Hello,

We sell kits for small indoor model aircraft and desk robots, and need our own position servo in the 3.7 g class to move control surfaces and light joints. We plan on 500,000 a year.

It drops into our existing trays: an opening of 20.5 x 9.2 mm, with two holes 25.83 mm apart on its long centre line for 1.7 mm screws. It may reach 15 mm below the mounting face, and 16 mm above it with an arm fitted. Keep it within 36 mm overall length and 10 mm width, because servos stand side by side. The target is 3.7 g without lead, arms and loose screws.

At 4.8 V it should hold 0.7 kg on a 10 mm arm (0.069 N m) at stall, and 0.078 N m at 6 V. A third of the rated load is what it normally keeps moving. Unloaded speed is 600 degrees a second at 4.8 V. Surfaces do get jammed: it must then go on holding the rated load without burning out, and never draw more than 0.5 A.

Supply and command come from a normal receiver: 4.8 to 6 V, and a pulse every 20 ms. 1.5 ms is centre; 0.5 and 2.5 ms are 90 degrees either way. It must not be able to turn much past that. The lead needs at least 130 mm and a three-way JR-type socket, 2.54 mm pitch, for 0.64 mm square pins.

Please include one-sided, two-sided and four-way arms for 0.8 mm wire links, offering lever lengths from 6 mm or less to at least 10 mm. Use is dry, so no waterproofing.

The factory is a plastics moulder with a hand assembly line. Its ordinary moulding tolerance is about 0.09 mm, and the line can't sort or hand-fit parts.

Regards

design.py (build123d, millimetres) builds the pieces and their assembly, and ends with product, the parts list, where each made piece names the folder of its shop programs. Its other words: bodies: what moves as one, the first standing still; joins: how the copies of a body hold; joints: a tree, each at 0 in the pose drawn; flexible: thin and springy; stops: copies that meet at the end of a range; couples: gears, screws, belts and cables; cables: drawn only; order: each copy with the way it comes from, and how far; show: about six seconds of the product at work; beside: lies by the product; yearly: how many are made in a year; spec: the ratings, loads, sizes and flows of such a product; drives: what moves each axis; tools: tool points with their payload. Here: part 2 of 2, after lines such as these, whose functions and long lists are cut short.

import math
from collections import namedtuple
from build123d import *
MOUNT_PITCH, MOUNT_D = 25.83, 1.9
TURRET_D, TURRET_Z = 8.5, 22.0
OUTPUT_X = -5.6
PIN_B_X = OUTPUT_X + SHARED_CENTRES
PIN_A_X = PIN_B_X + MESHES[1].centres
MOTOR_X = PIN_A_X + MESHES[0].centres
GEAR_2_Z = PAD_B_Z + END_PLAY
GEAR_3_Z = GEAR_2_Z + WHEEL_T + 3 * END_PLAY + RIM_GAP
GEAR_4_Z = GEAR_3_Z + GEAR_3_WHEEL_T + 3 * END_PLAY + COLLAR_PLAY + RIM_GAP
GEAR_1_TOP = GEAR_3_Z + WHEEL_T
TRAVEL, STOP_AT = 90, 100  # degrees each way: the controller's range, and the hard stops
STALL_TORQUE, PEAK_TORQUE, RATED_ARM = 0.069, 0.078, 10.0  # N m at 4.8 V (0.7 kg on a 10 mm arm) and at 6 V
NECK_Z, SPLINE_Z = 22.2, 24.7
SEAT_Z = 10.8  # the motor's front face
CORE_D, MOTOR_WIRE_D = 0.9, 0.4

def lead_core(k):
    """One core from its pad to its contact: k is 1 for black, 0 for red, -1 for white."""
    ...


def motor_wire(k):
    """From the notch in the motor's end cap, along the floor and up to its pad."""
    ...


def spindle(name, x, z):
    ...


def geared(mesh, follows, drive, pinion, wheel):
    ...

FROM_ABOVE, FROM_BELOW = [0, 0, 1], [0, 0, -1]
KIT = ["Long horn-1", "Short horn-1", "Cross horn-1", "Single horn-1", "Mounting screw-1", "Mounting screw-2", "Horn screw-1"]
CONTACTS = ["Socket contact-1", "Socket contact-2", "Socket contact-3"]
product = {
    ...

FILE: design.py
    # Both pins are trapped between blind sockets. The pinion is held by a knurl, the output gear by a flat and its collar.
    # A push on the output passes through the potentiometer's shaft and thrust pivot into the floor of its pocket.
    "joins": [
        ["Motor can-1", "Middle case-1", "glue"],
        ["Potentiometer-1", "Middle case-1", "glue"],
        ["Motor pinion-1", "Motor shaft-1", "press"],
        ["Output gear-1", "Potentiometer shaft-1", "press"],
        ["Control board-1", "Potentiometer-1", "solder"],
        # Each label also laps the seam and sticks to the bottom cover
        ["Label-1", "Middle case-1", "glue"],
        ["Label-2", "Middle case-1", "glue"],
    ],
    "joints": [
        {**spindle("output", OUTPUT_X, TURRET_Z), "range": [-TRAVEL, TRAVEL]},
        spindle("gear 4", PIN_B_X, GEAR_4_Z),
        spindle("gear 3", OUTPUT_X, GEAR_3_Z),  # idles on the potentiometer's shaft without turning it; listed on the frame
        spindle("gear 2", PIN_B_X, GEAR_2_Z),
        spindle("gear 1", PIN_A_X, GEAR_1_TOP),
        spindle("rotor", MOTOR_X, SEAT_Z),
    ],
    "stops": [{"joint": "output", "at": end, "between": ["Output gear-1", "Top cover-1"]} for end in (-STOP_AT, STOP_AT)],
    "couples": [
        geared(4, "gear 4", "output", "Gear 4-1", "Output gear-1"),
        geared(3, "gear 3", "gear 4", "Gear 3-1", "Gear 4-1"),
        geared(2, "gear 2", "gear 3", "Gear 2-1", "Gear 3-1"),
        geared(1, "gear 1", "gear 2", "Gear 1-1", "Gear 2-1"),
        geared(0, "rotor", "gear 1", "Motor pinion-1", "Gear 1-1"),
    ],
    # Hobby servos are rated by their stall torque; the load to keep moving is a third of it.
    # 0.58 mN m x 206 x 0.9 a mesh, less the bridge's drop, gives 0.069 N m at 4.8 V; 21000 rpm / 206 gives 60 degrees in 0.1 s.
    # The controller caps the motor at 5.4 V, so a 6 V supply gives the peak. With the whole load on one tooth's tip, the roots
    # of the last three meshes bend at 50 to 54 MPa when rated and at 61 at the peak; acetal yields at 65.
    # After 1.5 s of stall the drive folds back to 0.12 A and 0.2 W, which with the train's friction still holds the rated load.
    "drives": [{"joint": "output", "by": ["Motor can-1", "Motor shaft-1"], "rated": STALL_TORQUE, "peak": PEAK_TORQUE, "speed": 600, "brake": False}],
    "tools": [{"on": "Output gear-1", "at": [OUTPUT_X - RATED_ARM, 0, SPLINE_Z], "payload_kg": 0.7}],
    # Supply: 4.8 to 6 V from the receiver, 0.1 A running, up to 0.4 A stalled and 0.47 A reversing, by the red and black cores to J1; U1 reads it through R2 and R3.
    # 3.3 V: regulator U3, 5 mA, for controller U1, the logic of bridge U2 and the potentiometer.
    # Motor: H-bridge U2 (1.8 A), by two wires from J2. Command: white core, through R1 to U1, whose pull-up holds an open line.
    # Position: potentiometer RV1, its legs soldered in the board, wiper to U1's converter.
    # U1 closes the loop. It is programmed through pad TP1, and at its first start trims its clock and the potentiometer's zero and scale.
    # No brake, fan or stop button: the bridge coasts when the pulses cease.
    "cables": [
        {"d": CORE_D, "finish": "black plastic", "through": lead_core(1)},
        {"d": CORE_D, "finish": "#d0242c plastic", "through": lead_core(0)},
        {"d": CORE_D, "finish": "white plastic", "through": lead_core(-1)},
        {"d": MOTOR_WIRE_D, "finish": "#d0242c plastic", "through": motor_wire(0)},
        {"d": MOTOR_WIRE_D, "finish": "blue plastic", "through": motor_wire(1)},
    ],
    "order": [
        {"put": ["Middle case-1"]},
        {"put": ["Pin A-1", "Pin B-1"], "from": FROM_ABOVE, "travel": 6},
        {"group": "motor", "steps": [{"put": ["Motor can-1", "Motor shaft-1"]}, {"put": ["Motor pinion-1"], "from": FROM_ABOVE, "travel": 4}]},
        {"put": ["@motor"], "from": FROM_BELOW, "travel": 15},
        {"put": ["Potentiometer-1", "Potentiometer shaft-1"], "from": FROM_ABOVE, "travel": 14},
        {"put": ["Control board-1"], "from": FROM_BELOW, "travel": 6},
        *[{"put": [copy], "from": FROM_ABOVE, "travel": 10} for copy in ("Gear 2-1", "Gear 1-1", "Gear 3-1", "Gear 4-1", "Output gear-1")],
        {"put": ["Top cover-1"], "from": FROM_ABOVE, "travel": 14},
        {"put": ["Bottom cover-1"], "from": FROM_BELOW, "travel": 6},
        {"put": ["Case screw-1", "Case screw-2"], "from": FROM_BELOW, "travel": 18},
        {"put": ["Label-1"], "from": [0, -1, 0], "travel": 3},
        {"put": ["Label-2"], "from": [0, 1, 0], "travel": 3},
        {"put": ["Socket housing-1", *CONTACTS], "from": FROM_ABOVE, "travel": 12},
        *[{"put": [copy], "from": FROM_ABOVE, "travel": 6} for copy in KIT],
    ],
    "beside": KIT,
    "show": [
        {"move": {"output": 45}, "seconds": 1},
        {"move": {"output": -45}, "seconds": 1.2},
        {"move": {"output": TRAVEL}, "seconds": 1.4},
        {"move": {"output": -TRAVEL}, "seconds": 1.6},
        {"move": {"output": 0}, "seconds": 1},
    ],
    "spec": {
        "grams": 4.0,
        "volts": 4.8,
        "watts": 1.5,
        "loads": [{"joint": "output", "newton_metres": STALL_TORQUE},
                  {"on": "Output gear-1", "newtons": 1000 * STALL_TORQUE / RATED_ARM, "way": [0, 1, 0], "at": [OUTPUT_X, 0, SPLINE_Z]}],
        "mates": [["Top cover-1", f"holes {MOUNT_PITCH}"]],
    },
}
